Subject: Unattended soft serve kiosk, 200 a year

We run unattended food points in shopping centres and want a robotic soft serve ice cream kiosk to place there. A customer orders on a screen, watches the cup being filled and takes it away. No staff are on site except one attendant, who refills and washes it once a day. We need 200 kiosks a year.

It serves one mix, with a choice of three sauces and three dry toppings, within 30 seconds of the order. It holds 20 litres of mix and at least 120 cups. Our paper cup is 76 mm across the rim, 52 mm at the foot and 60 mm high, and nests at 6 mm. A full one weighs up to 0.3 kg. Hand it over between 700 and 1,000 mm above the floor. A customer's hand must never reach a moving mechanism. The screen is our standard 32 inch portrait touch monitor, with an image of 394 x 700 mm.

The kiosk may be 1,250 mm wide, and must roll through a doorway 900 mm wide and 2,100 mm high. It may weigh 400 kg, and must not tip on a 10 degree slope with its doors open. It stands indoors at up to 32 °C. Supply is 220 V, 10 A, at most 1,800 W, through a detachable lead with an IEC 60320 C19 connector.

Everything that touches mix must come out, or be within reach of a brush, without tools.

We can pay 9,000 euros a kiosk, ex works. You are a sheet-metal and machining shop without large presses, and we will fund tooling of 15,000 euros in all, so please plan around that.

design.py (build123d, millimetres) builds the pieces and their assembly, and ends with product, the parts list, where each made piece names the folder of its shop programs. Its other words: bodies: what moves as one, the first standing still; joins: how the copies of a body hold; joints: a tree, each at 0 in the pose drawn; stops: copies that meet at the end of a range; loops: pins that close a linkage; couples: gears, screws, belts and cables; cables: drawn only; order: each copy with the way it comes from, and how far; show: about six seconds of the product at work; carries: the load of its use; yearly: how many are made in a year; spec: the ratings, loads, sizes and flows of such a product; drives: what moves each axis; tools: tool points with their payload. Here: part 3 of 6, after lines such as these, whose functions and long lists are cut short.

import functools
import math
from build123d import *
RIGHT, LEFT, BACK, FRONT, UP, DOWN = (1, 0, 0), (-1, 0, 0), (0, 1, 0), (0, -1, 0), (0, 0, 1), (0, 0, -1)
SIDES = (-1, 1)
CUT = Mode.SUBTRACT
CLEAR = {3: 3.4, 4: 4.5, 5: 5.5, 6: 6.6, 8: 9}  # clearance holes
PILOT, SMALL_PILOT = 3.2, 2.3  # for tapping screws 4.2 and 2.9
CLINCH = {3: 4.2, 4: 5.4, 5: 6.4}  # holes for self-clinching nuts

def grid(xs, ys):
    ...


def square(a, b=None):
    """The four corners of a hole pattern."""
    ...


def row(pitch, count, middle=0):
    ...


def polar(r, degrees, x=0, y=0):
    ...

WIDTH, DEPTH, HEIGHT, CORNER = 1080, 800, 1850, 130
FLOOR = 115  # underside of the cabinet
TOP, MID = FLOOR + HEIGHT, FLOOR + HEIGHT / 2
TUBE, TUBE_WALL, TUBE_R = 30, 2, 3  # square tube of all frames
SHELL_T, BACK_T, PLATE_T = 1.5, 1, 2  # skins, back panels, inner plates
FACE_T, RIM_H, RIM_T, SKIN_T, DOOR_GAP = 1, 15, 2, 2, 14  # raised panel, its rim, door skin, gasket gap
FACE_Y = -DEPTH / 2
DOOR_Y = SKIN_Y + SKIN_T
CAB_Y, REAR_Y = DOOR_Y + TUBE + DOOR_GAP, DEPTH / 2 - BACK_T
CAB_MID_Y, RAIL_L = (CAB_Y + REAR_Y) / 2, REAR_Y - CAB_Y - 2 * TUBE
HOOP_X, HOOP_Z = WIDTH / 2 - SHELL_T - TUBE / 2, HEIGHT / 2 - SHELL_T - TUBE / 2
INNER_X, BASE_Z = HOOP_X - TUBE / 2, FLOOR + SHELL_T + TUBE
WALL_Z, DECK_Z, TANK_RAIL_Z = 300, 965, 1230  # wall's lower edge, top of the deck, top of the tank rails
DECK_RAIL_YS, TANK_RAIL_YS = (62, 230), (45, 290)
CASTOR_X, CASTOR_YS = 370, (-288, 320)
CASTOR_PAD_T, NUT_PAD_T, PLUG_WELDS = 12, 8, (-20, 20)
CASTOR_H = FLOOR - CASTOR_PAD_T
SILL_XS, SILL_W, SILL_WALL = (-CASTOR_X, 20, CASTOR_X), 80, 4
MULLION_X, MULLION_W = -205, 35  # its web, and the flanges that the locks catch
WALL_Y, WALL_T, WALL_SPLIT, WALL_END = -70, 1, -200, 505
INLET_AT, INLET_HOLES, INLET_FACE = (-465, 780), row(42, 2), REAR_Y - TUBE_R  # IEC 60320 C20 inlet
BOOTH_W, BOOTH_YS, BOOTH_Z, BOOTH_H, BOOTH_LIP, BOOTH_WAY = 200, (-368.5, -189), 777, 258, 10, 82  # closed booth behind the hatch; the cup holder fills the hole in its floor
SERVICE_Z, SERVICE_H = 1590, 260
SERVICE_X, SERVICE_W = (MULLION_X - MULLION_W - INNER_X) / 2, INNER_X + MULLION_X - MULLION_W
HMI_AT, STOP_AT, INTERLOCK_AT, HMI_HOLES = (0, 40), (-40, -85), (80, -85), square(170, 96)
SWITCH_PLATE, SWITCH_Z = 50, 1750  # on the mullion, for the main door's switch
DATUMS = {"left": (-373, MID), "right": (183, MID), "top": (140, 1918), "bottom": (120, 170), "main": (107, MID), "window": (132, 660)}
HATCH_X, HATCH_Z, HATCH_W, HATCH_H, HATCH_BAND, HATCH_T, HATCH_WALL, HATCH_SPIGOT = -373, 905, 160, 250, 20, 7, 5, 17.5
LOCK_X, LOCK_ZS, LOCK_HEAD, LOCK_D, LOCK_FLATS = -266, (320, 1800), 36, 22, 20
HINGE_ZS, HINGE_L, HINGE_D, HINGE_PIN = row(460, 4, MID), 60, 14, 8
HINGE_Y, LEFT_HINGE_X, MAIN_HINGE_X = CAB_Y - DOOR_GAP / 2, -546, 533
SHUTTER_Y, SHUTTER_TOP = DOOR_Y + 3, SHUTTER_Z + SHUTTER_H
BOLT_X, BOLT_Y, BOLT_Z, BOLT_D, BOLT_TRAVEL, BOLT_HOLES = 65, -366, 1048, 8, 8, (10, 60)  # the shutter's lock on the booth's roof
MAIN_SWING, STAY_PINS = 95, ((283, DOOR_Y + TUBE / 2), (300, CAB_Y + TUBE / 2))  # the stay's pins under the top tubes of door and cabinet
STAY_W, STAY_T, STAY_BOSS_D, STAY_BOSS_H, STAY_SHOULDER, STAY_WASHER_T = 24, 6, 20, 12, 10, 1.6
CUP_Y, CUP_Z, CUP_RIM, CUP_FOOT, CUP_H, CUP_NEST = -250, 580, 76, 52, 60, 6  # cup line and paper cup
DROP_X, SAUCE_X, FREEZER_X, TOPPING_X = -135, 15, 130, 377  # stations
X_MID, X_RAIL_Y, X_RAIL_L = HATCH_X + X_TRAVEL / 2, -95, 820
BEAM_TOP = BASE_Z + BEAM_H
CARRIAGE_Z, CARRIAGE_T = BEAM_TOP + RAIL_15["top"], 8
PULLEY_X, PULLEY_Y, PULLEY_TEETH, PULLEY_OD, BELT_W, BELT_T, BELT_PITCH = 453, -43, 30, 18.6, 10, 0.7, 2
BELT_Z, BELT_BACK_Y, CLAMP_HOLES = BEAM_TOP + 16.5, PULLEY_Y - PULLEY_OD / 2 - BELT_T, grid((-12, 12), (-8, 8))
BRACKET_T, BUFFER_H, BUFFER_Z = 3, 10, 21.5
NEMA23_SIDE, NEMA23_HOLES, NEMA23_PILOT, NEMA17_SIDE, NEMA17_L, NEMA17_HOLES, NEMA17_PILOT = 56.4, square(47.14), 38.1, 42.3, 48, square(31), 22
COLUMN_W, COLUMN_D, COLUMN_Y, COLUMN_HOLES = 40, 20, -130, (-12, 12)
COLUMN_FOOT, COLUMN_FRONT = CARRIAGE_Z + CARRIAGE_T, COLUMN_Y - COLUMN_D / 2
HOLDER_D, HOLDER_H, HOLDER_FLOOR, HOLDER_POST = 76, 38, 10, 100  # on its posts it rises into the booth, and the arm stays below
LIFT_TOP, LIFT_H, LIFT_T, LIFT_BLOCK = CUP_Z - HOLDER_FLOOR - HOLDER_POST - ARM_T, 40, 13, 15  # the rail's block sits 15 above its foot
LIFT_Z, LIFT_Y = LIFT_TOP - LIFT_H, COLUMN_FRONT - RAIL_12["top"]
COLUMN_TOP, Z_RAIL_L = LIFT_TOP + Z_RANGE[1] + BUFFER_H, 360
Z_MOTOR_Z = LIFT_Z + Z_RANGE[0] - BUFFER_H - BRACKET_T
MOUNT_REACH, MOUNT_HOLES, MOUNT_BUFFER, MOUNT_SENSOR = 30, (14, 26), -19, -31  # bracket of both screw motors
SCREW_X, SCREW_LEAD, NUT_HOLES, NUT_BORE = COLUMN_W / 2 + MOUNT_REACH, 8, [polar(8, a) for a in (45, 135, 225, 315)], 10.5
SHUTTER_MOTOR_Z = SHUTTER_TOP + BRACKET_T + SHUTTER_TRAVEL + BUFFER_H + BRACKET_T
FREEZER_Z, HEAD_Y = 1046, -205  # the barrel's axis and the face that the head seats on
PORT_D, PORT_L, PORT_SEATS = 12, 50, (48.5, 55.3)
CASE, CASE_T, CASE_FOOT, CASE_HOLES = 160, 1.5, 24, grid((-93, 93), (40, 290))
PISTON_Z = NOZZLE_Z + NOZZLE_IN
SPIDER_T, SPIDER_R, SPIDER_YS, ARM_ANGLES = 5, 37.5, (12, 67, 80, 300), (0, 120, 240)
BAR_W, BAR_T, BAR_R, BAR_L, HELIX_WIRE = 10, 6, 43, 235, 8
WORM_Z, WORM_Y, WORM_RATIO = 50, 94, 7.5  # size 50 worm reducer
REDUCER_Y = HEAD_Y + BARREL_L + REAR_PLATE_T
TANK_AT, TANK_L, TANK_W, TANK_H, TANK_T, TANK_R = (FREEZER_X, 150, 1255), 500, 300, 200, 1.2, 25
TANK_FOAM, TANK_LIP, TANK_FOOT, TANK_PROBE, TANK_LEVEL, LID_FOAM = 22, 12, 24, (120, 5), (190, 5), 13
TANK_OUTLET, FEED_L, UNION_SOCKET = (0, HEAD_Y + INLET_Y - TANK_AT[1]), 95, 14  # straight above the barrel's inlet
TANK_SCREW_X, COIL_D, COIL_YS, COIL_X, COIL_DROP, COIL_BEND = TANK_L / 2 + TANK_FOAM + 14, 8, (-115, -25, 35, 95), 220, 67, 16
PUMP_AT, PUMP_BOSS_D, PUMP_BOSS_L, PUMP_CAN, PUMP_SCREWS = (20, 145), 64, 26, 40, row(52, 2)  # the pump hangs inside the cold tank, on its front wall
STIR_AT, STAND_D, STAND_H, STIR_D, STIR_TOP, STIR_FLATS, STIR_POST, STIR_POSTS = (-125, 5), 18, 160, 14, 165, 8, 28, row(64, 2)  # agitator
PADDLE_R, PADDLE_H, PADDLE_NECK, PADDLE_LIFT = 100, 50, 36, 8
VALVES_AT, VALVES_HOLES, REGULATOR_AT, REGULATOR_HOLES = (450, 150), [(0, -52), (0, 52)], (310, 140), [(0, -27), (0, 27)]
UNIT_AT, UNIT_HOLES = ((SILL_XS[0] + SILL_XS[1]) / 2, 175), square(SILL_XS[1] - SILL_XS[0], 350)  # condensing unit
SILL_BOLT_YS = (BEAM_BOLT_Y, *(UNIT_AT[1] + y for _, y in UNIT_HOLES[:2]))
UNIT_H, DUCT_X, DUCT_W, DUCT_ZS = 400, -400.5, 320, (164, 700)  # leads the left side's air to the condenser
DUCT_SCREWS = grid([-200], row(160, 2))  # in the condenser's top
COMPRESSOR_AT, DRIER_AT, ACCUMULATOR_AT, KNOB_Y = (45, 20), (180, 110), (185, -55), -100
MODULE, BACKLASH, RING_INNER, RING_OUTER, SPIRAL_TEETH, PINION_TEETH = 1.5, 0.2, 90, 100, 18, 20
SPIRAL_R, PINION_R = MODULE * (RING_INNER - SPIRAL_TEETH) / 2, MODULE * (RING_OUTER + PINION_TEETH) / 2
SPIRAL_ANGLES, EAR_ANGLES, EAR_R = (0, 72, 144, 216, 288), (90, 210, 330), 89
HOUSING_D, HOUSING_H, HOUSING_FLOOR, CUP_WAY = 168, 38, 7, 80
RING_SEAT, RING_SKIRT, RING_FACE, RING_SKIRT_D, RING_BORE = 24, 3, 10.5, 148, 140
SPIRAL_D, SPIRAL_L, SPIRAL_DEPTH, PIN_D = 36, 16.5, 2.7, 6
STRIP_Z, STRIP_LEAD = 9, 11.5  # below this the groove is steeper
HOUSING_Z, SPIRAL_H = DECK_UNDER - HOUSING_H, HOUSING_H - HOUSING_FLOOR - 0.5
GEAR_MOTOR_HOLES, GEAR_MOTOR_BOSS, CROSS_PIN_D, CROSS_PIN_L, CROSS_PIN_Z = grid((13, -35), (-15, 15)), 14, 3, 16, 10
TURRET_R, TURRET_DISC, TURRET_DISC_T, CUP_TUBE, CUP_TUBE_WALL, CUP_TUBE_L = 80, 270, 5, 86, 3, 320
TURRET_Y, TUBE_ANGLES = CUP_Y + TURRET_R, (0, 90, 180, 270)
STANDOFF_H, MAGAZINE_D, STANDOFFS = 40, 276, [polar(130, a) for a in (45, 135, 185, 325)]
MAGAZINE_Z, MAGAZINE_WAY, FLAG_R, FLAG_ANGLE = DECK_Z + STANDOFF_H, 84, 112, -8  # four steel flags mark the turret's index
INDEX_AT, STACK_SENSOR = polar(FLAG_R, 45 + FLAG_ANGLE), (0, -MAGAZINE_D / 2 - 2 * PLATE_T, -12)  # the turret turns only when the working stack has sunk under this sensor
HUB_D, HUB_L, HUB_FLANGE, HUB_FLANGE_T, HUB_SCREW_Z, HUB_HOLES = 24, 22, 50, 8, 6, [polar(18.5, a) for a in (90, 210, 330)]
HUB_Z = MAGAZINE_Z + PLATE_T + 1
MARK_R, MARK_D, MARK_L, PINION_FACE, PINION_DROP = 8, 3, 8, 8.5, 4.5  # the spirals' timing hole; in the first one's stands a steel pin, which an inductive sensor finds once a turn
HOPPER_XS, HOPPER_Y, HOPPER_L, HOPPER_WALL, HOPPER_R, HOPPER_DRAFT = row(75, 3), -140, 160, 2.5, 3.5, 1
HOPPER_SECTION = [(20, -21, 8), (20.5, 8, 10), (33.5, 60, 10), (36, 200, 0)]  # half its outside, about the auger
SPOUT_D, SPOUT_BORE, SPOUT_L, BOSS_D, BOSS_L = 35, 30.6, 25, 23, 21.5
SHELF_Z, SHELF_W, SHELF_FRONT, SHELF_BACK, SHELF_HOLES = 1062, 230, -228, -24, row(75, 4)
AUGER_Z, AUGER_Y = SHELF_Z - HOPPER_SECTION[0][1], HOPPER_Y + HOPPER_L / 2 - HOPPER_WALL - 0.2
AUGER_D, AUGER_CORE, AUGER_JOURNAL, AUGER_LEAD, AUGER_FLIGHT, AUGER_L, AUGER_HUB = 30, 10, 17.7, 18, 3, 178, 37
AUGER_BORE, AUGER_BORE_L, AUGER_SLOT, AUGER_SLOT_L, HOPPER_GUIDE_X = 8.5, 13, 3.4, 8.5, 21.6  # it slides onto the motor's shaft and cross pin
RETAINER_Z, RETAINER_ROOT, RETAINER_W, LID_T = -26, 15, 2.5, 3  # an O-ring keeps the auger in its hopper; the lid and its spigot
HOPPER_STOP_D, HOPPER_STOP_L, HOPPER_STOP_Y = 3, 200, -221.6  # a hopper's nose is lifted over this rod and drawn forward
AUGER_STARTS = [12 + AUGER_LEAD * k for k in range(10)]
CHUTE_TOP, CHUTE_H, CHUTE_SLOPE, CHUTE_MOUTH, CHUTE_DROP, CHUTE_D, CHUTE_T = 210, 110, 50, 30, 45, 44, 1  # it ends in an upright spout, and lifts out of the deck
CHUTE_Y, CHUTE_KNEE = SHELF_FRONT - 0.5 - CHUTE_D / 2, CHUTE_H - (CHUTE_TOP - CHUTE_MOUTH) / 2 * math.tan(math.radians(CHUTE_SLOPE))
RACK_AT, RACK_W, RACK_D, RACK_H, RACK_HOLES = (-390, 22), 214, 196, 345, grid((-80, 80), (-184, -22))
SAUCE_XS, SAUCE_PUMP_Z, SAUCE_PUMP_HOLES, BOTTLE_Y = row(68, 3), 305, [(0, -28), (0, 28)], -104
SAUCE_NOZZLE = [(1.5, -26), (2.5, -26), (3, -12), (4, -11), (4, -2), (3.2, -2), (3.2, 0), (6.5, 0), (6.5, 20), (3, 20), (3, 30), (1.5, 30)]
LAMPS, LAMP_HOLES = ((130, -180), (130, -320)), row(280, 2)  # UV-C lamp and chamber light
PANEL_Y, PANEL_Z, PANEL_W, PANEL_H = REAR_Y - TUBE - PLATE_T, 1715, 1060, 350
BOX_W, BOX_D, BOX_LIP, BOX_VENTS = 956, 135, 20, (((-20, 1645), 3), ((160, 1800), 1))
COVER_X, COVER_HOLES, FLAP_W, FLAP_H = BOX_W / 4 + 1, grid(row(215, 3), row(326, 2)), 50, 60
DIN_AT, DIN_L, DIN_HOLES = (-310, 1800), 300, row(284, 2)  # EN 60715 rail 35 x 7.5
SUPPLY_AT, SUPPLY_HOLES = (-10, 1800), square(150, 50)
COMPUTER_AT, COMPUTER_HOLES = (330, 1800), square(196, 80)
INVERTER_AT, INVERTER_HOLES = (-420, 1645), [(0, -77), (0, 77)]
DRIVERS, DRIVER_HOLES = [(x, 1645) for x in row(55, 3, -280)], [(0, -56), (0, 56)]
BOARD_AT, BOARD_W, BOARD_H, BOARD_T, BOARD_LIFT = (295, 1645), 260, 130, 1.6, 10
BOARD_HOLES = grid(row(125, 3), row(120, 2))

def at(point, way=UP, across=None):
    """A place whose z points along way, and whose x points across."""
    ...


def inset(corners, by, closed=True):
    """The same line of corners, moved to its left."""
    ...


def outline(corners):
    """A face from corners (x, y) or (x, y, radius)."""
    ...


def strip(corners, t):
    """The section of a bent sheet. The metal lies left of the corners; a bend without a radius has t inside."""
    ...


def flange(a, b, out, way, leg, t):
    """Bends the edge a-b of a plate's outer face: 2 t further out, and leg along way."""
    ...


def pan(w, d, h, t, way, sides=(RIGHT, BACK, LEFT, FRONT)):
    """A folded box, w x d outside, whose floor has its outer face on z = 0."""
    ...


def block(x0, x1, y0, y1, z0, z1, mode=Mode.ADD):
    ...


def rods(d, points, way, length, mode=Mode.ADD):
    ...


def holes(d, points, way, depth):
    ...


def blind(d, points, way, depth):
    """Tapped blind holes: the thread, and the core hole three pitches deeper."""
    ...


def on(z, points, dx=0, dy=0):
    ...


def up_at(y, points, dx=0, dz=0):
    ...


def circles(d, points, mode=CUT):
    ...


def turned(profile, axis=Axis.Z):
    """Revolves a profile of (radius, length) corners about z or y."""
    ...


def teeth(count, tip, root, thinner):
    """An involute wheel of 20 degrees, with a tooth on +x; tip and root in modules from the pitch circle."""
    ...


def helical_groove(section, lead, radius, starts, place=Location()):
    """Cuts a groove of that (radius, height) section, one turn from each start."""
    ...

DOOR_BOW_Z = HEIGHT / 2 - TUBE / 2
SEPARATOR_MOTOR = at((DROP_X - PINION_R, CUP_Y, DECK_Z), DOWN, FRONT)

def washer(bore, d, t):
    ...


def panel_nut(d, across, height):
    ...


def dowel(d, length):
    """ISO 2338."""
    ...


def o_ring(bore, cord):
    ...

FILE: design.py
# Mix tank: about the middle of its inner floor

TANK_SECTION = [(-TANK_W / 2 - TANK_T, TANK_H), (-TANK_W / 2 - TANK_T, -TANK_T, TANK_R + TANK_T), (TANK_W / 2 + TANK_T, -TANK_T, TANK_R + TANK_T), (TANK_W / 2 + TANK_T, TANK_H)]
JACKET_X, JACKET_Y, JACKET_TOP, JACKET_FOOT = TANK_L / 2 + TANK_FOAM, TANK_W / 2 + TANK_FOAM, TANK_H - TANK_LIP, TANK_RAIL_Z - TANK_AT[2]
COIL_Z, COIL_FEED_Y = -TANK_T - COIL_D / 2, TANK_OUTLET[1] - (PORT_D + COIL_D) / 2  # the coil first climbs the feed tube, and is soldered to it
COIL_PATH = [
    (60, COIL_FEED_Y, COIL_Z - COIL_DROP), (0, COIL_FEED_Y, COIL_Z - COIL_DROP), (0, COIL_FEED_Y, COIL_Z), (COIL_X, COIL_FEED_Y, COIL_Z),
    *[(s * COIL_X, y, COIL_Z) for k, y in enumerate(COIL_YS) for s in SIDES[::-1 if k % 2 == 0 else 1]], (COIL_X, COIL_YS[-1], COIL_Z - COIL_DROP),
]
PUMP_SEAT, STIR_Z = (PUMP_AT[0], -TANK_W / 2, PUMP_AT[1]), -TANK_T - STIR_POST - PLATE_T


def make_tank():
    with BuildPart() as tank:
        with BuildSketch(Plane.YZ):
            add(strip(TANK_SECTION, TANK_T))
        extrude(amount=TANK_L / 2, both=True)
        holes(PORT_D + 0.2, on(0, [TANK_OUTLET]), DOWN, TANK_T)
        holes(8.4, on(0, [TANK_LEVEL, TANK_PROBE]), DOWN, TANK_T)
        holes(STAND_D + 0.2, on(0, [STIR_AT]), DOWN, TANK_T)
        holes(PUMP_BOSS_D + 0.2, [PUMP_SEAT], FRONT, TANK_T)
    return tank.part


def make_tank_end():
    with BuildPart() as end:
        with BuildSketch(Plane.YZ):
            add(outline(TANK_SECTION))
        extrude(amount=TANK_T / 2, both=True)
    return end.part


def coil(bore):
    with BuildPart() as tube:
        with BuildLine() as path:
            FilletPolyline(*COIL_PATH, radius=COIL_BEND)
        with BuildSketch(Plane(COIL_PATH[0], z_dir=LEFT)):
            Circle(COIL_D / 2)
            if bore:
                Circle(bore / 2, mode=CUT)
        sweep(path=path.line)
    return tube.part


def make_tank_coil():
    return coil(COIL_D - 2)


def make_tank_jacket():
    t, foot = BACK_T, JACKET_FOOT - JACKET_TOP
    with BuildPart() as jacket:
        with BuildSketch(Plane.XZ):
            add(strip([(JACKET_X + TANK_FOOT, foot + t), (JACKET_X, foot + t), (JACKET_X, 0), (-JACKET_X, 0), (-JACKET_X, foot + t), (-JACKET_X - TANK_FOOT, foot + t)], t))
        extrude(amount=JACKET_Y - 2 * t, both=True)
        for s in SIDES:
            flange((2 * t - JACKET_X, s * (JACKET_Y - 2 * t), 0), (JACKET_X - 2 * t, s * (JACKET_Y - 2 * t), 0), (0, s, 0), DOWN, -foot - 1, t)
        block(-TANK_L / 2 - TANK_T - 0.1, TANK_L / 2 + TANK_T + 0.1, -TANK_W / 2 - TANK_T - 0.1, TANK_W / 2 + TANK_T + 0.1, -t, 0, CUT)
        holes(CLEAR[5], on(foot, grid([s * TANK_SCREW_X for s in SIDES], [y - TANK_AT[1] for y in TANK_RAIL_YS])), UP, t)
        holes(PUMP_BOSS_D + 0.4, [(PUMP_AT[0], -JACKET_Y, PUMP_AT[1] - JACKET_TOP)], BACK, t)
    return jacket.part


def make_tank_foam():
    with BuildPart() as foam:
        block(1 - JACKET_X, JACKET_X - 1, 1 - JACKET_Y, JACKET_Y - 1, JACKET_FOOT + 1, JACKET_TOP - 2)
        extrude(Plane.YZ * outline(TANK_SECTION), amount=TANK_L / 2 + TANK_T, both=True, mode=CUT)
        block(-COIL_X - 5, COIL_X + 5, COIL_YS[0] - 5, COIL_YS[-1] + 5, 0, COIL_Z - COIL_D / 2, CUT)  # bed of the coil
        for x0, x1, y in ((-5, COIL_BEND, COIL_FEED_Y), (COIL_X - COIL_BEND, COIL_X + 5, COIL_YS[-1])):
            block(x0, x1, y - 5, y + 5, 0, JACKET_FOOT, CUT)
        holes(PORT_D, on(0, [TANK_OUTLET]), DOWN, 40)
        holes(10, on(0, grid(STIR_POSTS, [0]), *STIR_AT), DOWN, 40)
        holes(22, on(0, [TANK_LEVEL, TANK_PROBE, STIR_AT]), DOWN, 40)  # room for a socket, and for the agitator's shaft
        holes(PUMP_BOSS_D, [PUMP_SEAT], FRONT, 40)
    return foam.part


def make_level_switch():
    """Its prism stands on a sealing flange in the tank."""
    with BuildPart() as switch:
        turned([(0, -28), (4, -28), (4, 0), (8, 0), (8, 4), (4, 4), (4, 12), (0, 16)])
    return switch.part


def make_mix_probe():
    """Its tip stands 50 up in the mix."""
    with BuildPart() as probe:
        turned([(0, -28), (4, -28), (4, 0), (8, 0), (8, 4), (2.5, 4), (2.5, 50, 2), (0, 50)])
    return probe.part


def make_feed_tube():
    with BuildPart() as tube:
        rods(PORT_D, [(0, 0, 0)], DOWN, FEED_L)
        holes(PORT_D - 2, [(0, 0, 0)], DOWN, FEED_L)
    return tube.part


INLET_TOP = FREEZER_Z + PORT_SEATS[0] + PORT_L


def make_feed_union():
    """About the end of the barrel's inlet."""
    r, stop = PORT_D / 2, TANK_AT[2] - FEED_L - INLET_TOP
    low, high = -UNION_SOCKET, stop + UNION_SOCKET
    with BuildPart() as union:
        turned([(r + 1, low), (11, low), (11, high), (r + 1, high), (r, high - 1), (r, stop), (r - 1, stop), (r - 1, 0), (r, 0), (r, low + 1)])
    return union.part


def make_feed_sleeve():
    """From the freezer's case up to the tank's foam, slit for the coil."""
    foot = FREEZER_Z + CASE / 2
    with BuildPart() as sleeve:
        rods(56, [(0, -3, 0)], UP, TANK_RAIL_Z + 1 - foot)
        holes(30, [(0, -3, 0)], UP, TANK_RAIL_Z + 1 - foot)
        block(0, 30, -PORT_D / 2 - COIL_D, -PORT_D / 2, TANK_AT[2] + COIL_PATH[0][2] - COIL_D / 2 - foot, TANK_AT[2] - foot, CUT)
    return sleeve.part


def make_stand_tube():
    """It ends above the mix, so the agitator needs no seal."""
    with BuildPart() as tube:
        rods(STAND_D, [(0, 0, -TANK_T)], UP, STAND_H + TANK_T)
        holes(STAND_D - 2, [(0, 0, -TANK_T)], UP, STAND_H + TANK_T)
    return tube.part


def make_stand_bush():
    return washer(STIR_D + 0.1, STAND_D - 2, 12)


STIR_FOOT, STIR_END = STIR_Z + 2.7, STIR_TOP + 12


def make_agitator_shaft():
    r = STIR_D / 2
    with BuildPart() as shaft:
        turned([(0, STIR_FOOT), (r, STIR_FOOT), (r, STIR_END - 1), (r - 1, STIR_END), (0, STIR_END)])
        holes(8.1, [(0, 0, STIR_FOOT)], UP, 14)
        holes(CROSS_PIN_D, [(-r, 0, STIR_Z + CROSS_PIN_Z)], RIGHT, STIR_D)
        for s in SIDES:
            block(-r, r, s * STIR_FLATS / 2, s * r, STIR_TOP, STIR_END, CUT)
    return shaft.part


def make_paddle():
    """It hangs on the shaft's flats, is steadied by the stand tube, and lifts off for washing."""
    t, half, low, high = PLATE_T, PADDLE_NECK / 2, PADDLE_LIFT + 2 * PLATE_T, STIR_TOP - PLATE_T
    side = [(PADDLE_R, low, 8), (PADDLE_R, low + PADDLE_H, 8), (half, low + PADDLE_H, 8), (half, high)]
    with BuildPart() as paddle:
        with BuildSketch(Plane.XZ.offset(-half)):
            add(outline(side + [(-c[0], *c[1:]) for c in side[::-1]]))
        extrude(amount=t)
        for z, out in ((low, DOWN), (high, UP)):
            flange((-half, half, z), (half, half, z), out, FRONT, PADDLE_NECK, t)
        holes(STAND_D + 0.6, [(0, 0, PADDLE_LIFT)], UP, t)
        with BuildSketch(Plane.XY.offset(STIR_TOP)):
            Circle(STIR_D / 2 + 0.15)
            Rectangle(STAND_D, STIR_FLATS + 0.3, mode=Mode.INTERSECT)
        extrude(amount=t, mode=CUT)
    return paddle.part


def make_agitator_plate():
    """About its motor's shaft."""
    with BuildPart() as plate:
        with BuildSketch():
            with Locations((-11, 0)):
                RectangleRounded(62, STIR_POSTS[1] - STIR_POSTS[0] + 16, 4)
            circles(GEAR_MOTOR_BOSS, [(0, 0)])
            circles(CLEAR[4], GEAR_MOTOR_HOLES)
            circles(CLEAR[5], grid([0], STIR_POSTS))
        extrude(amount=PLATE_T)
    return plate.part


def make_agitator_post():
    with BuildPart() as post:
        rods(10, [(0, 0, 0)], UP, STIR_POST)
        holes(5, [(0, 0, 0)], UP, 12)
    return post.part


def make_tank_lid():
    with BuildPart() as lid:
        pan(TANK_L + 10, TANK_W + 10, 10, BACK_T, DOWN)
        holes(CLEAR[5], [(0, KNOB_Y, 0)], DOWN, BACK_T)
    return lid.part


def make_lid_foam():
    with BuildPart() as foam:
        with BuildSketch():
            RectangleRounded(TANK_L + 4, TANK_W + 4, 4)
            circles(64, [(0, KNOB_Y)])
        extrude(amount=LID_FOAM)
    return foam.part


def make_knob():
    with BuildPart() as knob:
        turned([(2.5, 0), (7, 0), (7, 10), (16, 14, 2), (16, 22, 5), (0, 22), (0, 12), (2.5, 12)])
    return knob.part


PUMP_TAPS = [(5, on(0, grid(PUMP_SCREWS, [0])), UP, 10), (5, on(PUMP_BOSS_L, grid([0], PUMP_SCREWS)), DOWN, 10)]


def make_pump_boss():
    """Welded into the tank's wall; the drive's magnet turns the pump through its floor. z points out of the tank."""
    r, can = PUMP_BOSS_D / 2, PUMP_CAN / 2
    with BuildPart() as boss:
        turned([(0, 0), (r, 0), (r, PUMP_BOSS_L), (can + 0.5, PUMP_BOSS_L), (can, PUMP_BOSS_L - 0.5), (can, 2), (0, 2)])
        for tap in PUMP_TAPS:
            blind(*tap)
    return boss.part


def make_mix_pump():
    """Gear housing, suction pipe, and the pressure pipe whose nose plugs into the feed tube with an O-ring. The passages are left solid"""
    x, y, z = TANK_OUTLET[0] - PUMP_AT[0], -PUMP_AT[1], -TANK_W / 2 - TANK_OUTLET[1]
    with BuildPart() as pump:
        with BuildSketch():
            SlotOverall(76, 52)
            circles(CLEAR[5], grid(PUMP_SCREWS, [0]))
        extrude(amount=-32)
        for pipe in ([(x, -16, -30), (x, -16, z), (x, y, z)], [(-x, -16, -30), (-x, -16, -50), (-x, y + 6, -50)]):
            with BuildLine() as path:
                FilletPolyline(*pipe, radius=14)
            with BuildSketch(Plane(pipe[0])):
                Circle(PORT_D / 2)
            sweep(path=path.line)
        rods(PORT_D - 2.1, [(x, y, z)], FRONT, 12)
    return pump.part


def make_thumb_screw():
    with BuildPart() as screw:
        turned([(0, -40), (2, -40), (2.5, -39.5), (2.5, 0), (5, 0), (5, 6), (8, 6), (8, 12, 1), (0, 12)])
    return screw.part


def make_pump_drive():
    with BuildPart() as drive:
        with BuildSketch():
            SlotOverall(PUMP_BOSS_D, 46, rotation=90)
            circles(CLEAR[5], grid([0], PUMP_SCREWS))
        extrude(amount=4)
        turned([(0, -22), (PUMP_CAN / 2 - 1, -22), (PUMP_CAN / 2 - 0.05, -21), (PUMP_CAN / 2 - 0.05, 0), (21, 0), (21, 100, 3), (0, 100)])
    return drive.part


def make_pressure_regulator():
    """In the tank coil's suction line: it keeps the coil at -2 C, whatever the barrel draws."""
    with BuildPart() as valve:
        with BuildSketch():
            RectangleRounded(36, 70, 4)
            circles(CLEAR[4], REGULATOR_HOLES)
        extrude(amount=3)
        turned([(0, 3), (15, 3), (15, 80), (4, 90), (4, 105), (0, 105)])
        rods(8, [(0, 0, 60)], RIGHT, 25)
    return valve.part


def make_refrigerant_valves():
    with BuildPart() as valves:
        with BuildSketch():
            RectangleRounded(36, 120, 4)
            circles(CLEAR[4], VALVES_HOLES)
        extrude(amount=3)
        block(-16, 16, -42, 42, 3, 30)
        rods(34, [(0, y, 30) for y in (-22, 22)], UP, 48)  # coils
        rods(6.4, [(-16, y, 16) for y in (-22, 22)], LEFT, 14)  # outlets with their expansion orifices
        rods(6.4, [(16, y, 16) for y in (-22, 22)], RIGHT, 10)  # hot gas and liquid
    return valves.part

def make_condenser():
    """Tray, finned coil, shroud and fan motor; air enters at -x."""
    with BuildPart() as unit:
        with BuildSketch(Plane.YZ):
            add(strip([(-190, 0), (-158, 0), (-158, 18), (158, 18), (158, 0), (190, 0)], 2))
        extrude(amount=225, both=True)
        holes(CLEAR[8], on(0, UNIT_HOLES), UP, 2)
        block(-217, -137, -150, 150, 20, UNIT_H)
        holes(4, on(UNIT_H, DUCT_SCREWS), DOWN, 9)
        with BuildSketch(Plane.YZ.offset(-217)):
            with Locations(*[(y, 210) for y in row(12, 24)]):
                Rectangle(6, 360)
        extrude(amount=8, mode=CUT)
        rods(270, [(-137, 0, 200)], RIGHT, 30)
        holes(264, [(-157, 0, 200)], RIGHT, 50)
        block(-107, -104, -135, 135, 192, 208)
        rods(76, [(-104, 0, 200)], RIGHT, 45)
        with BuildSketch(Plane.YZ.offset(-135)):
            with Locations((0, 200)):
                Circle(24)
                with PolarLocations(72, 5):
                    Ellipse(54, 34)
        extrude(amount=2)  # fan
        rods(10, [(-135, 0, 200)], RIGHT, 30)
        block(130, 215, -150, -100, 20, 180)  # compressor inverter
    return unit.part


def make_air_duct():
    """About the foot of its floor; its sides follow the floor pan and pass round the side rail."""
    t, (low, high), depth = WALL_T, DUCT_ZS, DUCT_X + WIDTH / 2 - SHELL_T
    w, top, rail = DUCT_W / 2 - 2 * t, high - low - 2 * t, WALL_Z - low
    with BuildPart() as duct:
        block(-t, 0, -w, w, 2 * t, top)
        for s in SIDES:
            flange((0, s * w, 2 * t), (0, s * w, top), (0, s, 0), LEFT, depth - 0.5, t)
        with BuildSketch(Plane.XZ):
            with Locations((CORNER - depth, FLOOR + SHELL_T + CORNER - low)):
                Rectangle(CORNER, CORNER, align=(Align.MAX, Align.MAX))
                Circle(CORNER - 1, mode=CUT)
            with Locations((-depth, rail - 1)):
                Rectangle(TUBE + 1, TUBE + 2, align=(Align.MIN, Align.MIN))
        extrude(amount=DUCT_W, both=True, mode=CUT)
        flange((0, -w, top), (0, w, top), UP, LEFT, depth - 0.5, t)
        flange((0, -w, 2 * t), (0, w, 2 * t), DOWN, LEFT, 106, t)
        block(-t, 0, -140, 140, 18, BASE_Z + UNIT_H - low - 18, CUT)
    return duct.part


def make_duct_bracket():
    reach = UNIT_AT[0] + DUCT_SCREWS[0][0] - DUCT_X
    with BuildPart() as bracket:
        with BuildSketch(Plane.XZ):
            add(strip([(0, 22), (0, 0), (reach + 10, 0)], PLATE_T))
        extrude(amount=140, both=True)
        holes(CLEAR[4], [(reach, y, 0) for _, y in DUCT_SCREWS], UP, PLATE_T)
    return bracket.part


def make_compressor():
    with BuildPart() as compressor:
        with BuildSketch(Plane.XY.offset(36)):
            Ellipse(87, 105)
        extrude(amount=215)
        fillet(compressor.edges().filter_by(GeomType.ELLIPSE), 30)
        block(-80, 80, -92, 92, 33, 37)
        rods(20, on(20, square(140, 160)), UP, 13)  # rubber feet
        block(80, 112, -30, 30, 140, 196)  # terminal box
        rods(9.5, [(20, y, 245) for y in (-20, 20)], UP, 30)  # hot gas and suction tubes
    return compressor.part


def make_drier():
    with BuildPart() as drier:
        turned([(0, 0), (10, 0), (10, 90), (3.2, 100), (3.2, 120), (0, 120)])
    return drier.part


def make_accumulator():
    """It keeps liquid out of the compressor, and meters the oil back."""
    with BuildPart() as vessel:
        turned([(0, 0), (32, 0, 6), (32, 190, 12), (0, 190)])
        rods(9.5, on(185, [(-14, 0), (12, -12), (12, 12)]), UP, 30)
    return vessel.part


def make_duct_seal():
    with BuildPart() as seal:
        block(-8, 0, -150, 150, 0, UNIT_H - 22)
        block(-8, 0, -142, 142, 8, UNIT_H - 30, CUT)
    return seal.part


def make_air_filter():
    """A mesh in a magnetic frame, which peels off the outside for washing; drawn as a plain sheet"""
    with BuildPart() as mesh:
        with BuildSketch():
            RectangleRounded(330, 380, 10)
        extrude(amount=2)
    return mesh.part


# Cup dropper


def make_gear_motor():
    """Worm gear motor 58 x 40, about its output shaft."""
    with BuildPart() as motor:
        with BuildSketch():
            with Locations((-11, 0)):
                RectangleRounded(58, 40, 3)
        extrude(amount=-33)
        rods(31.5, [(-40, 0, -16.5)], LEFT, 52)
        block(-98, -92, -8, 8, -20, -13)  # plug
        rods(13, [(0, 0, 0)], UP, 1)
        holes(8.1, [(0, 0, 1)], DOWN, 31)
        holes(30.2, [(0, 0, -10)], DOWN, 10)
        holes(4, on(0, GEAR_MOTOR_HOLES), DOWN, 7)
    return motor.part


def make_gear_motor_shaft():
    with BuildPart() as shaft:
        turned([(0, -29.9), (4, -29.9), (4, -19.9), (15, -19.9), (15, -10.1), (4, -10.1), (4, 14.6), (3.6, 15), (0, 15)])
        block(3, 5, -4, 4, 2.5, 15, CUT)
        holes(CROSS_PIN_D, [(0, -4, CROSS_PIN_Z)], BACK, 8)
    return shaft.part


def housing_outline():
    with BuildSketch() as rim:
        Circle(HOUSING_D / 2)
        circles(20, [polar(EAR_R, a) for a in EAR_ANGLES], Mode.ADD)
        fillet([v for v in rim.vertices() if abs(math.hypot(v.X, v.Y) - HOUSING_D / 2) < 0.01 and min(math.dist((v.X, v.Y), polar(EAR_R, a)) for a in EAR_ANGLES) < 10.1], 9)
    return rim.sketch.face()


HOUSING_WINDOW = [(-110, -24, 7), (-62, -24, 7), (-62, 46, 7), (-110, 46, 7)]  # room for the pinion and its motor's screws
RING_ROOM = MODULE * (RING_OUTER + 4)


def make_separator_housing():
    with BuildPart() as housing:
        extrude(housing_outline(), amount=HOUSING_H)
        holes(RING_ROOM, [(0, 0, RING_SEAT + RING_SKIRT - 0.5)], UP, HOUSING_H)
        holes(RING_SKIRT_D + 0.6, [(0, 0, RING_SEAT)], UP, HOUSING_H)
        extrude(Plane.XY.offset(RING_SEAT + RING_SKIRT - 0.5) * outline(HOUSING_WINDOW), amount=HOUSING_H, dir=UP, mode=CUT)
        holes(SPIRAL_D + 1.5, on(HOUSING_FLOOR, [polar(SPIRAL_R, a) for a in SPIRAL_ANGLES]), UP, HOUSING_H)
        holes(CUP_WAY, [(0, 0, 0)], UP, HOUSING_H)
        holes(PIN_D, on(0, [polar(SPIRAL_R, a) for a in SPIRAL_ANGLES]), UP, HOUSING_FLOOR)
        holes(CLEAR[4], on(0, [polar(EAR_R, a) for a in EAR_ANGLES]), UP, HOUSING_H)
    return housing.part


def make_ring_gear():
    with BuildPart() as ring:
        with BuildSketch(Plane.XY.offset(RING_SKIRT)):
            add(teeth(RING_OUTER, 1, 1.25, BACKLASH))
            add(teeth(RING_INNER, 1.25, 0.8, -BACKLASH), mode=CUT)
        extrude(amount=RING_FACE)
        with BuildSketch():
            Circle(RING_SKIRT_D / 2)
            Circle(RING_BORE / 2, mode=CUT)
        extrude(amount=RING_SKIRT)
    return ring.part


def make_spiral():
    """Its groove lowers the stack by one rim a turn; the steep last turn pushes the lowest cup off."""
    r, top = SPIRAL_D / 2, SPIRAL_H
    groove = [(r + 1, -2.3), (r - SPIRAL_DEPTH, -1.7), (r - SPIRAL_DEPTH, 1.7), (r + 1, 2.3)]
    with BuildPart() as spiral:
        rods(SPIRAL_D, [(0, 0, 0)], UP, SPIRAL_L)
        helical_groove(groove, STRIP_LEAD, r, [STRIP_Z - STRIP_LEAD])
        helical_groove(groove, CUP_NEST, r, [STRIP_Z, STRIP_Z + CUP_NEST])
        for z, start, sweep_angle in ((0, 120, 60), (SPIRAL_L - 1.5, 270, 90)):  # the thread starts and ends blunt
            revolve(Plane.XZ.rotated((0, 0, start)) * outline([(r + 1, z), (r + 1, z + 1.5), (r - SPIRAL_DEPTH - 0.2, z + 1.5), (r - SPIRAL_DEPTH - 0.2, z)]), Axis.Z, sweep_angle, mode=CUT)
        extrude(Plane.XY.offset(SPIRAL_L) * teeth(SPIRAL_TEETH, 1, 1.25, BACKLASH), amount=top - SPIRAL_L, dir=UP)
        holes(PIN_D + 0.4, [(0, 0, 0)], UP, top)
        holes(MARK_D, [(MARK_R, 0, top)], DOWN, MARK_L)
    return spiral.part


def make_timing_pin():
    return dowel(MARK_D, MARK_L)


def make_spiral_pin():
    """Knurled into the housing's floor; its top stands in the deck."""
    with BuildPart() as pin:
        rods(PIN_D, [(0, 0, 0)], UP, HOUSING_H + PLATE_T)
        chamfer(pin.edges().filter_by(GeomType.CIRCLE), 0.5)
    return pin.part


def make_pinion():
    with BuildPart() as pinion:
        with BuildSketch():
            add(teeth(PINION_TEETH, 1, 1.25, BACKLASH))
        extrude(amount=PINION_FACE)
        rods(20, [(0, 0, 0)], DOWN, 2)
        with BuildSketch():
            Circle(3.98)
            with Locations((4, 0)):
                Rectangle(2.04, 8, mode=CUT)  # bears on the shaft's flat
        extrude(amount=PINION_FACE, both=True, mode=CUT)
    return pinion.part


TURRET_MOTOR = at((DROP_X, TURRET_Y, MAGAZINE_Z), UP, FRONT)


def make_magazine_floor():
    edge = -MAGAZINE_D / 2
    with BuildPart() as floor:
        with BuildSketch():
            Circle(MAGAZINE_D / 2)
            add(outline([(-12, edge), (12, edge), (12, 0), (-12, 0)]))
            circles(MAGAZINE_WAY, [(0, -TURRET_R)])
            circles(GEAR_MOTOR_BOSS, [(0, 0)])
            circles(CLEAR[4], [(y, -x) for x, y in GEAR_MOTOR_HOLES])
            circles(CLEAR[5], STANDOFFS)
            circles(5, [INDEX_AT])
        extrude(amount=PLATE_T)
        flange((-12, edge, PLATE_T), (12, edge, PLATE_T), FRONT, DOWN, 24, PLATE_T)
        holes(5, [STACK_SENSOR], BACK, PLATE_T)
    return floor.part


def standoff(d, across, height, stud):
    with BuildPart() as post:
        with BuildSketch():
            RegularPolygon(across / 2, 6, major_radius=False)
        extrude(amount=height)
        rods(d, [(0, 0, 0)], DOWN, stud)
        holes(d, [(0, 0, height)], DOWN, 2 * d + 1)
    return post.part


def make_magazine_post():
    return standoff(5, 8, STANDOFF_H, 7)


def make_steady_post():
    """It ends 1 under the turret's disc, and takes a push on the tubes off the motor's shaft."""
    return standoff(5, 8, HUB_L, 7)


def make_board_post():
    with BuildPart() as post:
        rods(CLINCH[3], [(0, 0, 0)], UP, BOARD_LIFT + PLATE_T)
        holes(3, [(0, 0, 0)], UP, BOARD_LIFT + PLATE_T)
    return post.part


def make_thrust_washer():
    return washer(8.4, HUB_D, 1)


def make_turret_hub():
    r, f, low = HUB_D / 2, HUB_FLANGE / 2, HUB_L - HUB_FLANGE_T
    with BuildPart() as hub:
        turned([(4.01, 0), (r - 0.5, 0), (r, 0.5), (r, low), (f, low), (f, HUB_L - 0.5), (f - 0.5, HUB_L), (4.01, HUB_L)])
        holes(4, on(low, HUB_HOLES), UP, HUB_FLANGE_T)
        holes(4, [(0, 0, HUB_SCREW_Z)], RIGHT, r)
    return hub.part


FLAGS, FLAG_NUT = [polar(FLAG_R, a + FLAG_ANGLE) for a in TUBE_ANGLES], 3.2


def make_turret_disc():
    with BuildPart() as disc:
        with BuildSketch():
            Circle(TURRET_DISC / 2)
            circles(CUP_TUBE + 0.2, [polar(TURRET_R, a + 45) for a in TUBE_ANGLES])
            circles(CLEAR[4], HUB_HOLES + FLAGS)
        extrude(amount=TURRET_DISC_T)
    return disc.part


def make_flag_nut():
    return panel_nut(4, 7, FLAG_NUT)


def make_cup_tube():
    with BuildPart() as tube:
        rods(CUP_TUBE, [(0, 0, 0)], UP, CUP_TUBE_L)
        holes(CUP_TUBE - 2 * CUP_TUBE_WALL, [(0, 0, 0)], UP, CUP_TUBE_L)
    return tube.part


# Toppings and sauces


def hopper_body(wall):
    """The hopper's outside, or with a wall its room, which runs out of the top."""
    low, top, lean = HOPPER_SECTION[0][1], HOPPER_SECTION[-1][1], math.tan(math.radians(HOPPER_DRAFT))
    section = inset([(-x, z, r) for x, z, r in HOPPER_SECTION[::-1]] + HOPPER_SECTION, wall, False)
    section = [(x, z if 0 < k < len(section) - 1 else top + wall, r) for k, (x, z, r) in enumerate(section)]
    foot, high = HOPPER_L / 2 - wall, top + 10
    with BuildPart() as body:
        extrude(Plane.XZ * outline(section), amount=HOPPER_L, both=True)
        extrude(Plane.YZ * outline([(-foot, low), (foot, low), (foot + lean * (high - low), high), (-foot - lean * (high - low), high)]), amount=50, both=True, mode=Mode.INTERSECT)
        fillet([e for end in SIDES for e in body.faces().sort_by(Axis.Y)[min(end, 0)].edges() if e.center().Z < top - 1], HOPPER_R - wall)
    return body.part


def make_hopper():
    end = HOPPER_L / 2
    with BuildPart() as hopper:
        add(hopper_body(0))
        turned([(0, 1 - end), (SPOUT_D / 2 + 0.3, 1 - end), (SPOUT_D / 2, -end - SPOUT_L), (0, -end - SPOUT_L)], Axis.Y)
        turned([(0, end - 1), (BOSS_D / 2 + 0.25, end - 1), (BOSS_D / 2, end + BOSS_L), (0, end + BOSS_L)], Axis.Y)
        add(hopper_body(HOPPER_WALL), mode=CUT)
        revolve(outline([(0, 5 - end), (SPOUT_BORE / 2, 5 - end), (SPOUT_BORE / 2 + 0.3, -end - SPOUT_L), (0, -end - SPOUT_L)]), Axis.Y, mode=CUT)
        revolve(outline([(0, end - 5), (AUGER_JOURNAL / 2 + 0.1, end - 5), (AUGER_JOURNAL / 2 + 0.35, end + BOSS_L), (0, end + BOSS_L)]), Axis.Y, mode=CUT)
    return hopper.part


LID_SPIGOT = (2 * (HOPPER_SECTION[-1][0] - HOPPER_WALL) - 1, HOPPER_L + 1.5, 3)
LID_PLATE = (LID_SPIGOT[0] + 6, LID_SPIGOT[1] + 10, 4)


def make_hopper_lid():
    with BuildPart() as lid:
        for size, height in ((LID_PLATE, LID_T), (LID_SPIGOT, -LID_T)):
            with BuildSketch():
                RectangleRounded(*size)
            extrude(amount=height)
    return lid.part


def make_auger_ring():
    return o_ring(RETAINER_ROOT, 2)


def make_auger():
    """Along z, from the shoulder that takes the thrust."""
    r, j, core, foot = AUGER_D / 2, AUGER_JOURNAL / 2, AUGER_CORE / 2, -AUGER_HUB
    groove, (low, high) = (AUGER_LEAD - AUGER_FLIGHT) / 2, row(RETAINER_W, 2, RETAINER_Z)
    section = [(r + 1, -groove), (core, -groove), (core, groove), (r + 1, groove)]
    with BuildPart() as auger:
        rods(AUGER_D, [(0, 0, 0)], UP, AUGER_L)
        helical_groove(section, AUGER_LEAD, r, AUGER_STARTS)
        revolve(Plane.XZ * outline([(q, AUGER_STARTS[0] + z) for q, z in section]), mode=CUT)  # run-out
        turned([(0, 0), (j, 0), (j, high), (RETAINER_ROOT / 2, high), (RETAINER_ROOT / 2, low), (j, low), (j, foot + 1), (j - 1, foot), (AUGER_BORE / 2 + 1, foot), (AUGER_BORE / 2, foot + 1), (AUGER_BORE / 2, foot + AUGER_BORE_L), (0, foot + AUGER_BORE_L)])
        half = [(AUGER_SLOT / 2 + 1, foot), (AUGER_SLOT / 2, foot + 1), (AUGER_SLOT / 2, foot + AUGER_SLOT_L)]
        extrude(Plane.XZ * outline(half + [(-x, z) for x, z in half[::-1]]), amount=j, both=True, mode=CUT)
    return auger.part


def make_topping_shelf():
    with BuildPart() as shelf:
        with BuildSketch(Plane.YZ):
            add(strip([(SHELF_BACK - SHELF_FRONT, -22), (SHELF_BACK - SHELF_FRONT, 0), (0, 0), (0, DECK_Z - SHELF_Z)], PLATE_T))
        extrude(amount=SHELF_W / 2, both=True)
    return shelf.part


AUGER_MOTORS = [at((TOPPING_X + x, SHELF_BACK + PLATE_T, AUGER_Z), FRONT, DOWN) for x in HOPPER_XS]


def make_topping_motor_plate():
    axis = AUGER_Z - DECK_Z
    with BuildPart() as plate:
        with BuildSketch(Plane.YZ):
            add(strip([(0, axis + 46), (0, 0), (28, 0)], PLATE_T))
        extrude(amount=SHELF_W / 2 + 6, both=True)
        holes(GEAR_MOTOR_BOSS, [(x, 0, axis) for x in HOPPER_XS], BACK, PLATE_T)
        holes(CLEAR[4], [(x + v, 0, axis - u) for x in HOPPER_XS for u, v in GEAR_MOTOR_HOLES], BACK, PLATE_T)
        holes(CLEAR[4], [(x, 18, 0) for x in SHELF_HOLES], UP, PLATE_T)
    return plate.part


def make_hopper_guide():
    with BuildPart() as guide:
        block(-RIM_T / 2, RIM_T / 2, -HOPPER_L / 2 + 10, HOPPER_L / 2 - 10, 0, RIM_H)
    return guide.part


def make_hopper_stop():
    with BuildPart() as stop:
        rods(HOPPER_STOP_D, [(-HOPPER_STOP_L / 2, 0, 0)], RIGHT, HOPPER_STOP_L)
    return stop.part


def make_chute():
    """Front or back of the funnel, which stands on the deck with these shoulders."""
    half = [(CHUTE_MOUTH / 2 + CHUTE_T, -CHUTE_DROP), (CHUTE_MOUTH / 2 + CHUTE_T, 0), (40, 0, 2), (CHUTE_TOP / 2 - 5, 72, 5), (CHUTE_TOP / 2 - 5, SHELF_Z - DECK_Z, 2)]
    with BuildPart() as chute:
        with BuildSketch(Plane.XZ):
            add(outline(half + [(-c[0], *c[1:]) for c in half[::-1]]))
        extrude(amount=CHUTE_T / 2, both=True)
    return chute.part


def make_chute_side():
    with BuildPart() as side:
        with BuildSketch(Plane.XZ):
            add(strip([(CHUTE_TOP / 2, CHUTE_H), (CHUTE_MOUTH / 2, CHUTE_KNEE), (CHUTE_MOUTH / 2, -CHUTE_DROP)], CHUTE_T))
        extrude(amount=CHUTE_D / 2 - CHUTE_T, both=True)
    return side.part


def make_sauce_rack():
    """About the foot of its upright."""
    t, half = PLATE_T, RACK_W / 2
    with BuildPart() as rack:
        with BuildSketch(Plane.YZ):
            add(strip([(-RACK_D, 0), (0, 0), (0, RACK_H)], t))
        extrude(amount=half, both=True)
        for s in SIDES:
            flange((s * half, 20 - RACK_D, 0), (s * half, -30, 0), (s, 0, 0), UP, 40, t)
        holes(CLEAR[4], on(0, RACK_HOLES), UP, t)
        holes(34, [(x, 0, SAUCE_PUMP_Z) for x in SAUCE_XS], FRONT, t)
        holes(SMALL_PILOT, [(x + u, 0, SAUCE_PUMP_Z + v) for x in SAUCE_XS for u, v in SAUCE_PUMP_HOLES], FRONT, t)
    return rack.part


def make_sauce_bottle():
    with BuildPart() as bottle:
        with BuildSketch():
            RectangleRounded(64, 130, 12)
        extrude(amount=190)
        rods(44, [(0, -30, 190)], UP, 20)
        with BuildSketch(Plane.XY.offset(1.2)):
            RectangleRounded(61.6, 127.6, 10.8)
        extrude(amount=187.6, mode=CUT)
        holes(9, [(0, -30, 210)], DOWN, 22)
    return bottle.part


def make_sauce_pump():
    """Peristaltic head on its gear motor, about its flange."""
    with BuildPart() as pump:
        with BuildSketch():
            SlotOverall(66, 20, rotation=90)
            circles(CLEAR[3], SAUCE_PUMP_HOLES)
        extrude(amount=2)
        rods(48, [(0, 0, 0)], UP, 22)
        rods(32, [(0, 0, 0)], DOWN, 62)
        rods(6, [(x, 0, 12) for x in (-17, 17)], FRONT, 34)  # hose tails
        holes(32, [(0, 0, 6)], UP, 16)
        holes(5.1, [(0, 0, 6)], DOWN, 30)
        holes(12.2, [(0, 0, -10)], DOWN, 6)
    return pump.part


def make_sauce_rotor():
    with BuildPart() as rotor:
        turned([(0, -23), (2.5, -23), (2.5, -15.9), (6, -15.9), (6, -10.1), (2.5, -10.1), (2.5, 6.1), (11, 6.1), (11, 9), (0, 9)])
        rods(11, on(9, [polar(10, a) for a in ARM_ANGLES]), UP, 11)  # rollers
    return rotor.part


def make_sauce_nozzle():
    with BuildPart() as nozzle:
        turned(SAUCE_NOZZLE)
    return nozzle.part


def make_thin_nut():
    return panel_nut(8, 13, 4)


def make_lamp():
    with BuildPart() as lamp:
        with BuildSketch():
            RectangleRounded(296, 18, 3)
            circles(CLEAR[4], [(x, 0) for x in LAMP_HOLES])
        extrude(amount=2)
        block(-130, 130, -9, 9, 2, 12)
    return lamp.part


# Electrical units: z stands out of the plate, y is upward


def make_din_rail():
    with BuildPart() as rail:
        with BuildSketch(Plane.YZ):
            add(strip([(-17.5, 6.5), (-13.5, 6.5, 0.8), (-13.5, 0, 1.8), (13.5, 0, 1.8), (13.5, 6.5, 0.8), (17.5, 6.5)], 1))
        extrude(amount=DIN_L / 2, both=True)
        holes(CLEAR[4], [(x, 0, 0) for x in DIN_HOLES], UP, 1)
    return rail.part


def rail_unit(w, h, d):
    """A modular case whose foot hooks behind the rail's lips."""
    with BuildPart() as unit:
        block(-w / 2, w / 2, -h / 2, h / 2, 4, d - 20)
        block(-w / 2, w / 2, -22, 22, d - 20, d)
        block(-w / 2, w / 2, -17.5, 17.5, 6.5, 7.5, CUT)
        block(-w / 2, w / 2, -15.5, 15.5, 0, 7.5, CUT)
    return unit.part


def make_breaker():
    with BuildPart() as breaker:
        add(rail_unit(36, 84, 72))
        block(-14, 14, 0, 8, 72, 82)  # lever
    return breaker.part


def make_contactor():
    return rail_unit(36, 84, 68)


def make_buffer_module():
    return rail_unit(54, 90, 110)


def make_terminals():
    with BuildPart() as terminals:
        add(rail_unit(72, 58, 48))
        holes(3.5, on(48, grid(row(6, 12), (-12, 12))), DOWN, 8)
    return terminals.part


def make_power_supply():
    with BuildPart() as supply:
        block(-107.5, 107.5, -57.5, 57.5, 0, 30)
        block(-107.5, -90.5, -57.5, 57.5, 16, 30, CUT)
        rods(6, on(16, [(-99, y) for y in row(9.5, 9)]), UP, 3)  # terminals
        holes(56, [(50, 0, 30)], DOWN, 2)  # fan
        holes(4, on(0, SUPPLY_HOLES), UP, 5)
    return supply.part


def eared_case(w, h, d, fixing, fins):
    """A case on a flange with screw holes, with cooling fins across its front."""
    xs, ys = zip(*fixing)
    with BuildPart() as case:
        with BuildSketch():
            RectangleRounded(max(w, 2 * max(xs) + 12), max(h, 2 * max(ys) + 12), 3)
            circles(CLEAR[4], fixing)
        extrude(amount=2)
        block(-w / 2, w / 2, -h / 2, h / 2, 2, d)
        with BuildSketch(Plane.XY.offset(d)):
            with GridLocations(8, 1, fins, 1):
                Rectangle(4, h / 2)
        extrude(amount=-4, mode=CUT)
    return case.part


def make_computer():
    return eared_case(180, 120, 46, COMPUTER_HOLES, 20)


def make_inverter():
    return eared_case(85, 140, 120, INVERTER_HOLES, 8)


def make_stepper_driver():
    return eared_case(34, 98, 76, DRIVER_HOLES, 3)


def make_controller_board():
    with BuildPart() as board:
        with BuildSketch():
            Rectangle(BOARD_W, BOARD_H)
            circles(3.2, BOARD_HOLES)
        extrude(amount=BOARD_T)
    return board.part


def make_service_screen():
    with BuildPart() as screen:
        with BuildSketch():
            RectangleRounded(196, 122, 8)
        extrude(amount=30)
        chamfer(screen.faces().sort_by(Axis.Z)[-1].edges(), 2)
        block(-80, 80, -46, 46, 28, 30, CUT)
        holes(4, on(0, HMI_HOLES), UP, 8)
    return screen.part


def make_service_glass():
    with BuildPart() as glass:
        block(-80, 80, -46, 46, 28, 29)
    return glass.part


def panel_switch(head):
    with BuildPart() as switch:
        turned([(0, -40), (11, -40), (11, 0), (15, 0), (15, 6), *head])
    return switch.part


def make_stop_button():
    return panel_switch([(10, 6), (10, 20), (20, 20), (20, 30, 6), (0, 32)])


def make_door_switch():
    """As the shut door presses it in."""
    return panel_switch([(4, 6), (4, CAB_Y - DOOR_Y, 2), (0, CAB_Y - DOOR_Y)])


def make_mains_inlet():
    with BuildPart() as inlet:
        with BuildSketch():
            RectangleRounded(52, 32, 5)
            circles(CLEAR[3], [(x, 0) for x in INLET_HOLES])
        extrude(amount=3)
        block(-15.5, 15.5, -11.5, 11.5, -44, 0)  # with the cover over its terminals
        block(-14, 14, -10, 10, -18, 3, CUT)
        for x, y in ((-6.5, -4), (6.5, -4), (0, 4)):
            block(x - 2.5, x + 2.5, y - 1, y + 1, -18, -4)
    return inlet.part


@functools.cache
def standard(name):
    """A screw by its standard's name. Its head bears on z = 0 and its shank points to -z."""
    family, size = name.split()
    d, length = map(float, size.lstrip("M").split("x"))
    with BuildPart() as screw:
        if family == "ROD":
            turned([(0, 0), (0, -length), (d / 2 - 0.6, -length), (d / 2, 0.6 - length), (d / 2, -0.6), (d / 2 - 0.6, 0)])
        else:
            tip = 0.8 * d if family == "TAPPING" else min(0.12 * d, 0.6)
            turned([(0, 0), (0, -length), (0.1 * d if family == "TAPPING" else d / 2 - tip, -length), (d / 2, tip - length), (d / 2, 0)])
        if family == "ISO4762":
            rods({3: 5.5, 4: 7, 5: 8.5, 6: 10, 8: 13}[d], [(0, 0, 0)], UP, d)
        if family in ("ISO7380", "TAPPING"):
            high = (0.55 if family == "ISO7380" else 0.83) * d
            turned([(0, 0), (0.95 * d, 0), (0.95 * d, 0.2 * high), (0.8 * d, 0.62 * high), (0.42 * d, high), (0, high)])
        if family == "ISO4017":
            across, high = {4: (7, 2.8), 8: (13, 5.3)}[d]
            with BuildSketch():
                RegularPolygon(across / 2, 6, major_radius=False)
            extrude(amount=high)
        if family in ("ISO4762", "ISO7380", "ISO4026"):
            with BuildSketch(screw.faces().sort_by(Axis.Z)[-1]):
                RegularPolygon({"ISO4762": 0.4, "ISO7380": 0.3, "ISO4026": 0.25}[family] * d, 6, major_radius=False)
            extrude(amount=-0.4 * d, mode=CUT)
    return screw.part


# Where each copy stands

ORIGIN, OVER = [(0, 0)], Rot(0, 180, 0)
DOOR_MID_Y, HOOP_YS = DOOR_Y + TUBE / 2, (CAB_Y + TUBE / 2, REAR_Y - TUBE / 2)
CASTORS = grid([s * CASTOR_X for s in SIDES], CASTOR_YS)
LEFT_HINGES, MAIN_HINGES = ([Pos(x, HINGE_Y, z) for z in HINGE_ZS] for x in (LEFT_HINGE_X, MAIN_HINGE_X))
LOCKS = [at((LOCK_X, FACE_Y, z), FRONT) for z in LOCK_ZS]
SERVICE, HMI = (at((SERVICE_X + x, CAB_Y, SERVICE_Z + z), FRONT) for x, z in ((0, 0), HMI_AT))
MAIN_SWITCH = at((MULLION_X + SWITCH_PLATE / 2, CAB_Y, SWITCH_Z), FRONT)
ELECTRICS, INLET = at((0, PANEL_Y, 0), FRONT), at((INLET_AT[0], INLET_FACE, INLET_AT[1]), BACK)
BOARD = ELECTRICS * Pos(*BOARD_AT, BOARD_LIFT)
SHUTTER_DRIVE, SHUTTER_NUT = at((HATCH_X, DOOR_Y + MOUNT_REACH, SHUTTER_MOTOR_Z), DOWN, BACK), Pos(HATCH_X, DOOR_Y + MOUNT_REACH, SHUTTER_TOP)
X_DRIVE, X_IDLER = (Pos(X_MID + s * PULLEY_X, PULLEY_Y, BEAM_TOP) for s in (1, -1))
BELT_LEVEL, BELT_GRIP = Pos(0, 0, BELT_Z - BEAM_TOP), Pos(HATCH_X, BELT_BACK_Y, BELT_Z)
CARRIAGE_AT, COLUMN_HEAD = Pos(HATCH_X, X_RAIL_Y, CARRIAGE_Z), Pos(HATCH_X, COLUMN_Y, COLUMN_TOP)
Z_DRIVE, Z_NUT = (Pos(HATCH_X + SCREW_X, COLUMN_Y, z) for z in (Z_MOTOR_Z, LIFT_Z))
Z_RAIL, Z_BLOCK = at((HATCH_X, COLUMN_FRONT, COLUMN_TOP - Z_RAIL_L / 2), FRONT, UP), at((HATCH_X, LIFT_Y, LIFT_Z + LIFT_BLOCK), FRONT, UP)
ARM, HOLDER, DECK = Pos(HATCH_X, CUP_Y, LIFT_TOP), Pos(HATCH_X, CUP_Y, CUP_Z - HOLDER_FLOOR), Pos(0, 0, DECK_Z)
BOOTH, SHUTTER_LOCK = Pos(HATCH_X, CUP_Y, BOOTH_Z), at((HATCH_X + BOLT_X, BOLT_Y, BOLT_Z), FRONT)
STAY_BOSSES = [at((*pin, MID + z - TUBE / 2), DOWN) for pin, z in zip(STAY_PINS, (DOOR_BOW_Z, HOOP_Z))]
STAY_SEATS = [boss * Pos(0, 0, STAY_BOSS_H) for boss in STAY_BOSSES]
STAY_WAY = (Vector(*STAY_PINS[1]) - Vector(*STAY_PINS[0])).normalized()
STAY = at((*STAY_PINS[0], STAY_SEATS[1].position.Z - STAY_WASHER_T), UP, STAY_WAY)
COVERS = [Pos(s * COVER_X, PANEL_Y - BOX_D, PANEL_Z) * turn for s, turn in zip(SIDES, (Rot(), OVER))]
FREEZER, VALVE = Pos(FREEZER_X, HEAD_Y, FREEZER_Z), Pos(FREEZER_X, CUP_Y, PISTON_Z)
HEAD, BEATER = FREEZER * at((0, 0, 0), FRONT), FREEZER * at((0, 0, 0), BACK, UP)
GEARBOX, BEATER_MOTOR = Pos(FREEZER_X, REDUCER_Y, FREEZER_Z), at((FREEZER_X - 80, REDUCER_Y + WORM_Y, FREEZER_Z + WORM_Z), RIGHT)
BARS = [BEATER * Rot(0, 0, a) * Pos(BAR_R, 0, sum(SPIDER_YS[2:]) / 2) for a in ARM_ANGLES]
TANK, UNIT, RACK = Pos(*TANK_AT), Pos(*UNIT_AT, BASE_Z), Pos(*RACK_AT, DECK_Z)
PUMP, STIRRER = TANK * at(PUMP_SEAT, FRONT), TANK * Pos(*STIR_AT)
STIR_MOTOR = STIRRER * at((0, 0, STIR_Z), UP, FRONT)
SEPARATOR, SEPARATOR_SHAFT = Pos(DROP_X, CUP_Y, HOUSING_Z), SEPARATOR_MOTOR * Rot(0, 0, 180 / PINION_TEETH)
SPIRALS = [SEPARATOR * Rot(0, 0, a) * Pos(SPIRAL_R, 0, 0) for a in SPIRAL_ANGLES]
HUB, TUBES = Pos(DROP_X, TURRET_Y, HUB_Z) * Rot(0, 0, -45), [polar(TURRET_R, a, DROP_X, TURRET_Y) for a in TUBE_ANGLES]
MAGAZINE = Pos(DROP_X, TURRET_Y, MAGAZINE_Z)
AUGERS = [at((TOPPING_X + x, AUGER_Y, AUGER_Z), FRONT, UP) for x in HOPPER_XS]
SAUCE_PUMPS = [RACK * at((x, -PLATE_T, SAUCE_PUMP_Z), FRONT) for x in SAUCE_XS]
AUGER_SHAFTS, CHUTE = [motor * Rot(0, 0, 180) for motor in AUGER_MOTORS], Pos(TOPPING_X, CHUTE_Y, DECK_Z)


def over(place, points=ORIGIN, z=0, way=UP):
    """Places at points of a pattern, on the level z of a place."""
    return [place * at((x, y, z), way) for x, y in points]


def behind(y, points, way=BACK, dx=0, dz=0):
    """Places at points (x, z) of the front, at the depth y."""
    return [at(p, way) for p in up_at(y, points, dx, dz)]


def on_door(which, y):
    return [Pos(DATUMS[which][0], y, DATUMS[which][1])]

def screw_drive_places(drive):
    return dict(buffer=drive * Pos(0, MOUNT_BUFFER, BRACKET_T), sensor=drive * at((0, MOUNT_SENSOR, 0), DOWN), motor=over(drive, NEMA17_HOLES, BRACKET_T), mount=[drive * at((BRACKET_T - MOUNT_REACH, 0, -z), RIGHT) for z in MOUNT_HOLES])


Z_FITTINGS, SHUTTER_FITTINGS = screw_drive_places(Z_DRIVE), screw_drive_places(SHUTTER_DRIVE)

PLACES = {
    # cabinet
    "Floor pan": [Pos(0, CAB_MID_Y, FLOOR)],
    "Sill": [Pos(x, CAB_MID_Y, BASE_Z - TUBE / 2) for x in SILL_XS],
    "Nut pad": [Pos(x, y, BASE_Z - SILL_WALL - NUT_PAD_T) for x, y in grid(SILL_XS, SILL_BOLT_YS)],
    "Castor pad": [Pos(x, y, CASTOR_H) for x, y in CASTORS],
    "Front bow": [Pos(0, HOOP_YS[0], MID) * turn for turn in (OVER, Rot())],
    "Rear bow": [Pos(0, HOOP_YS[1], MID) * turn for turn in (OVER, Rot())],
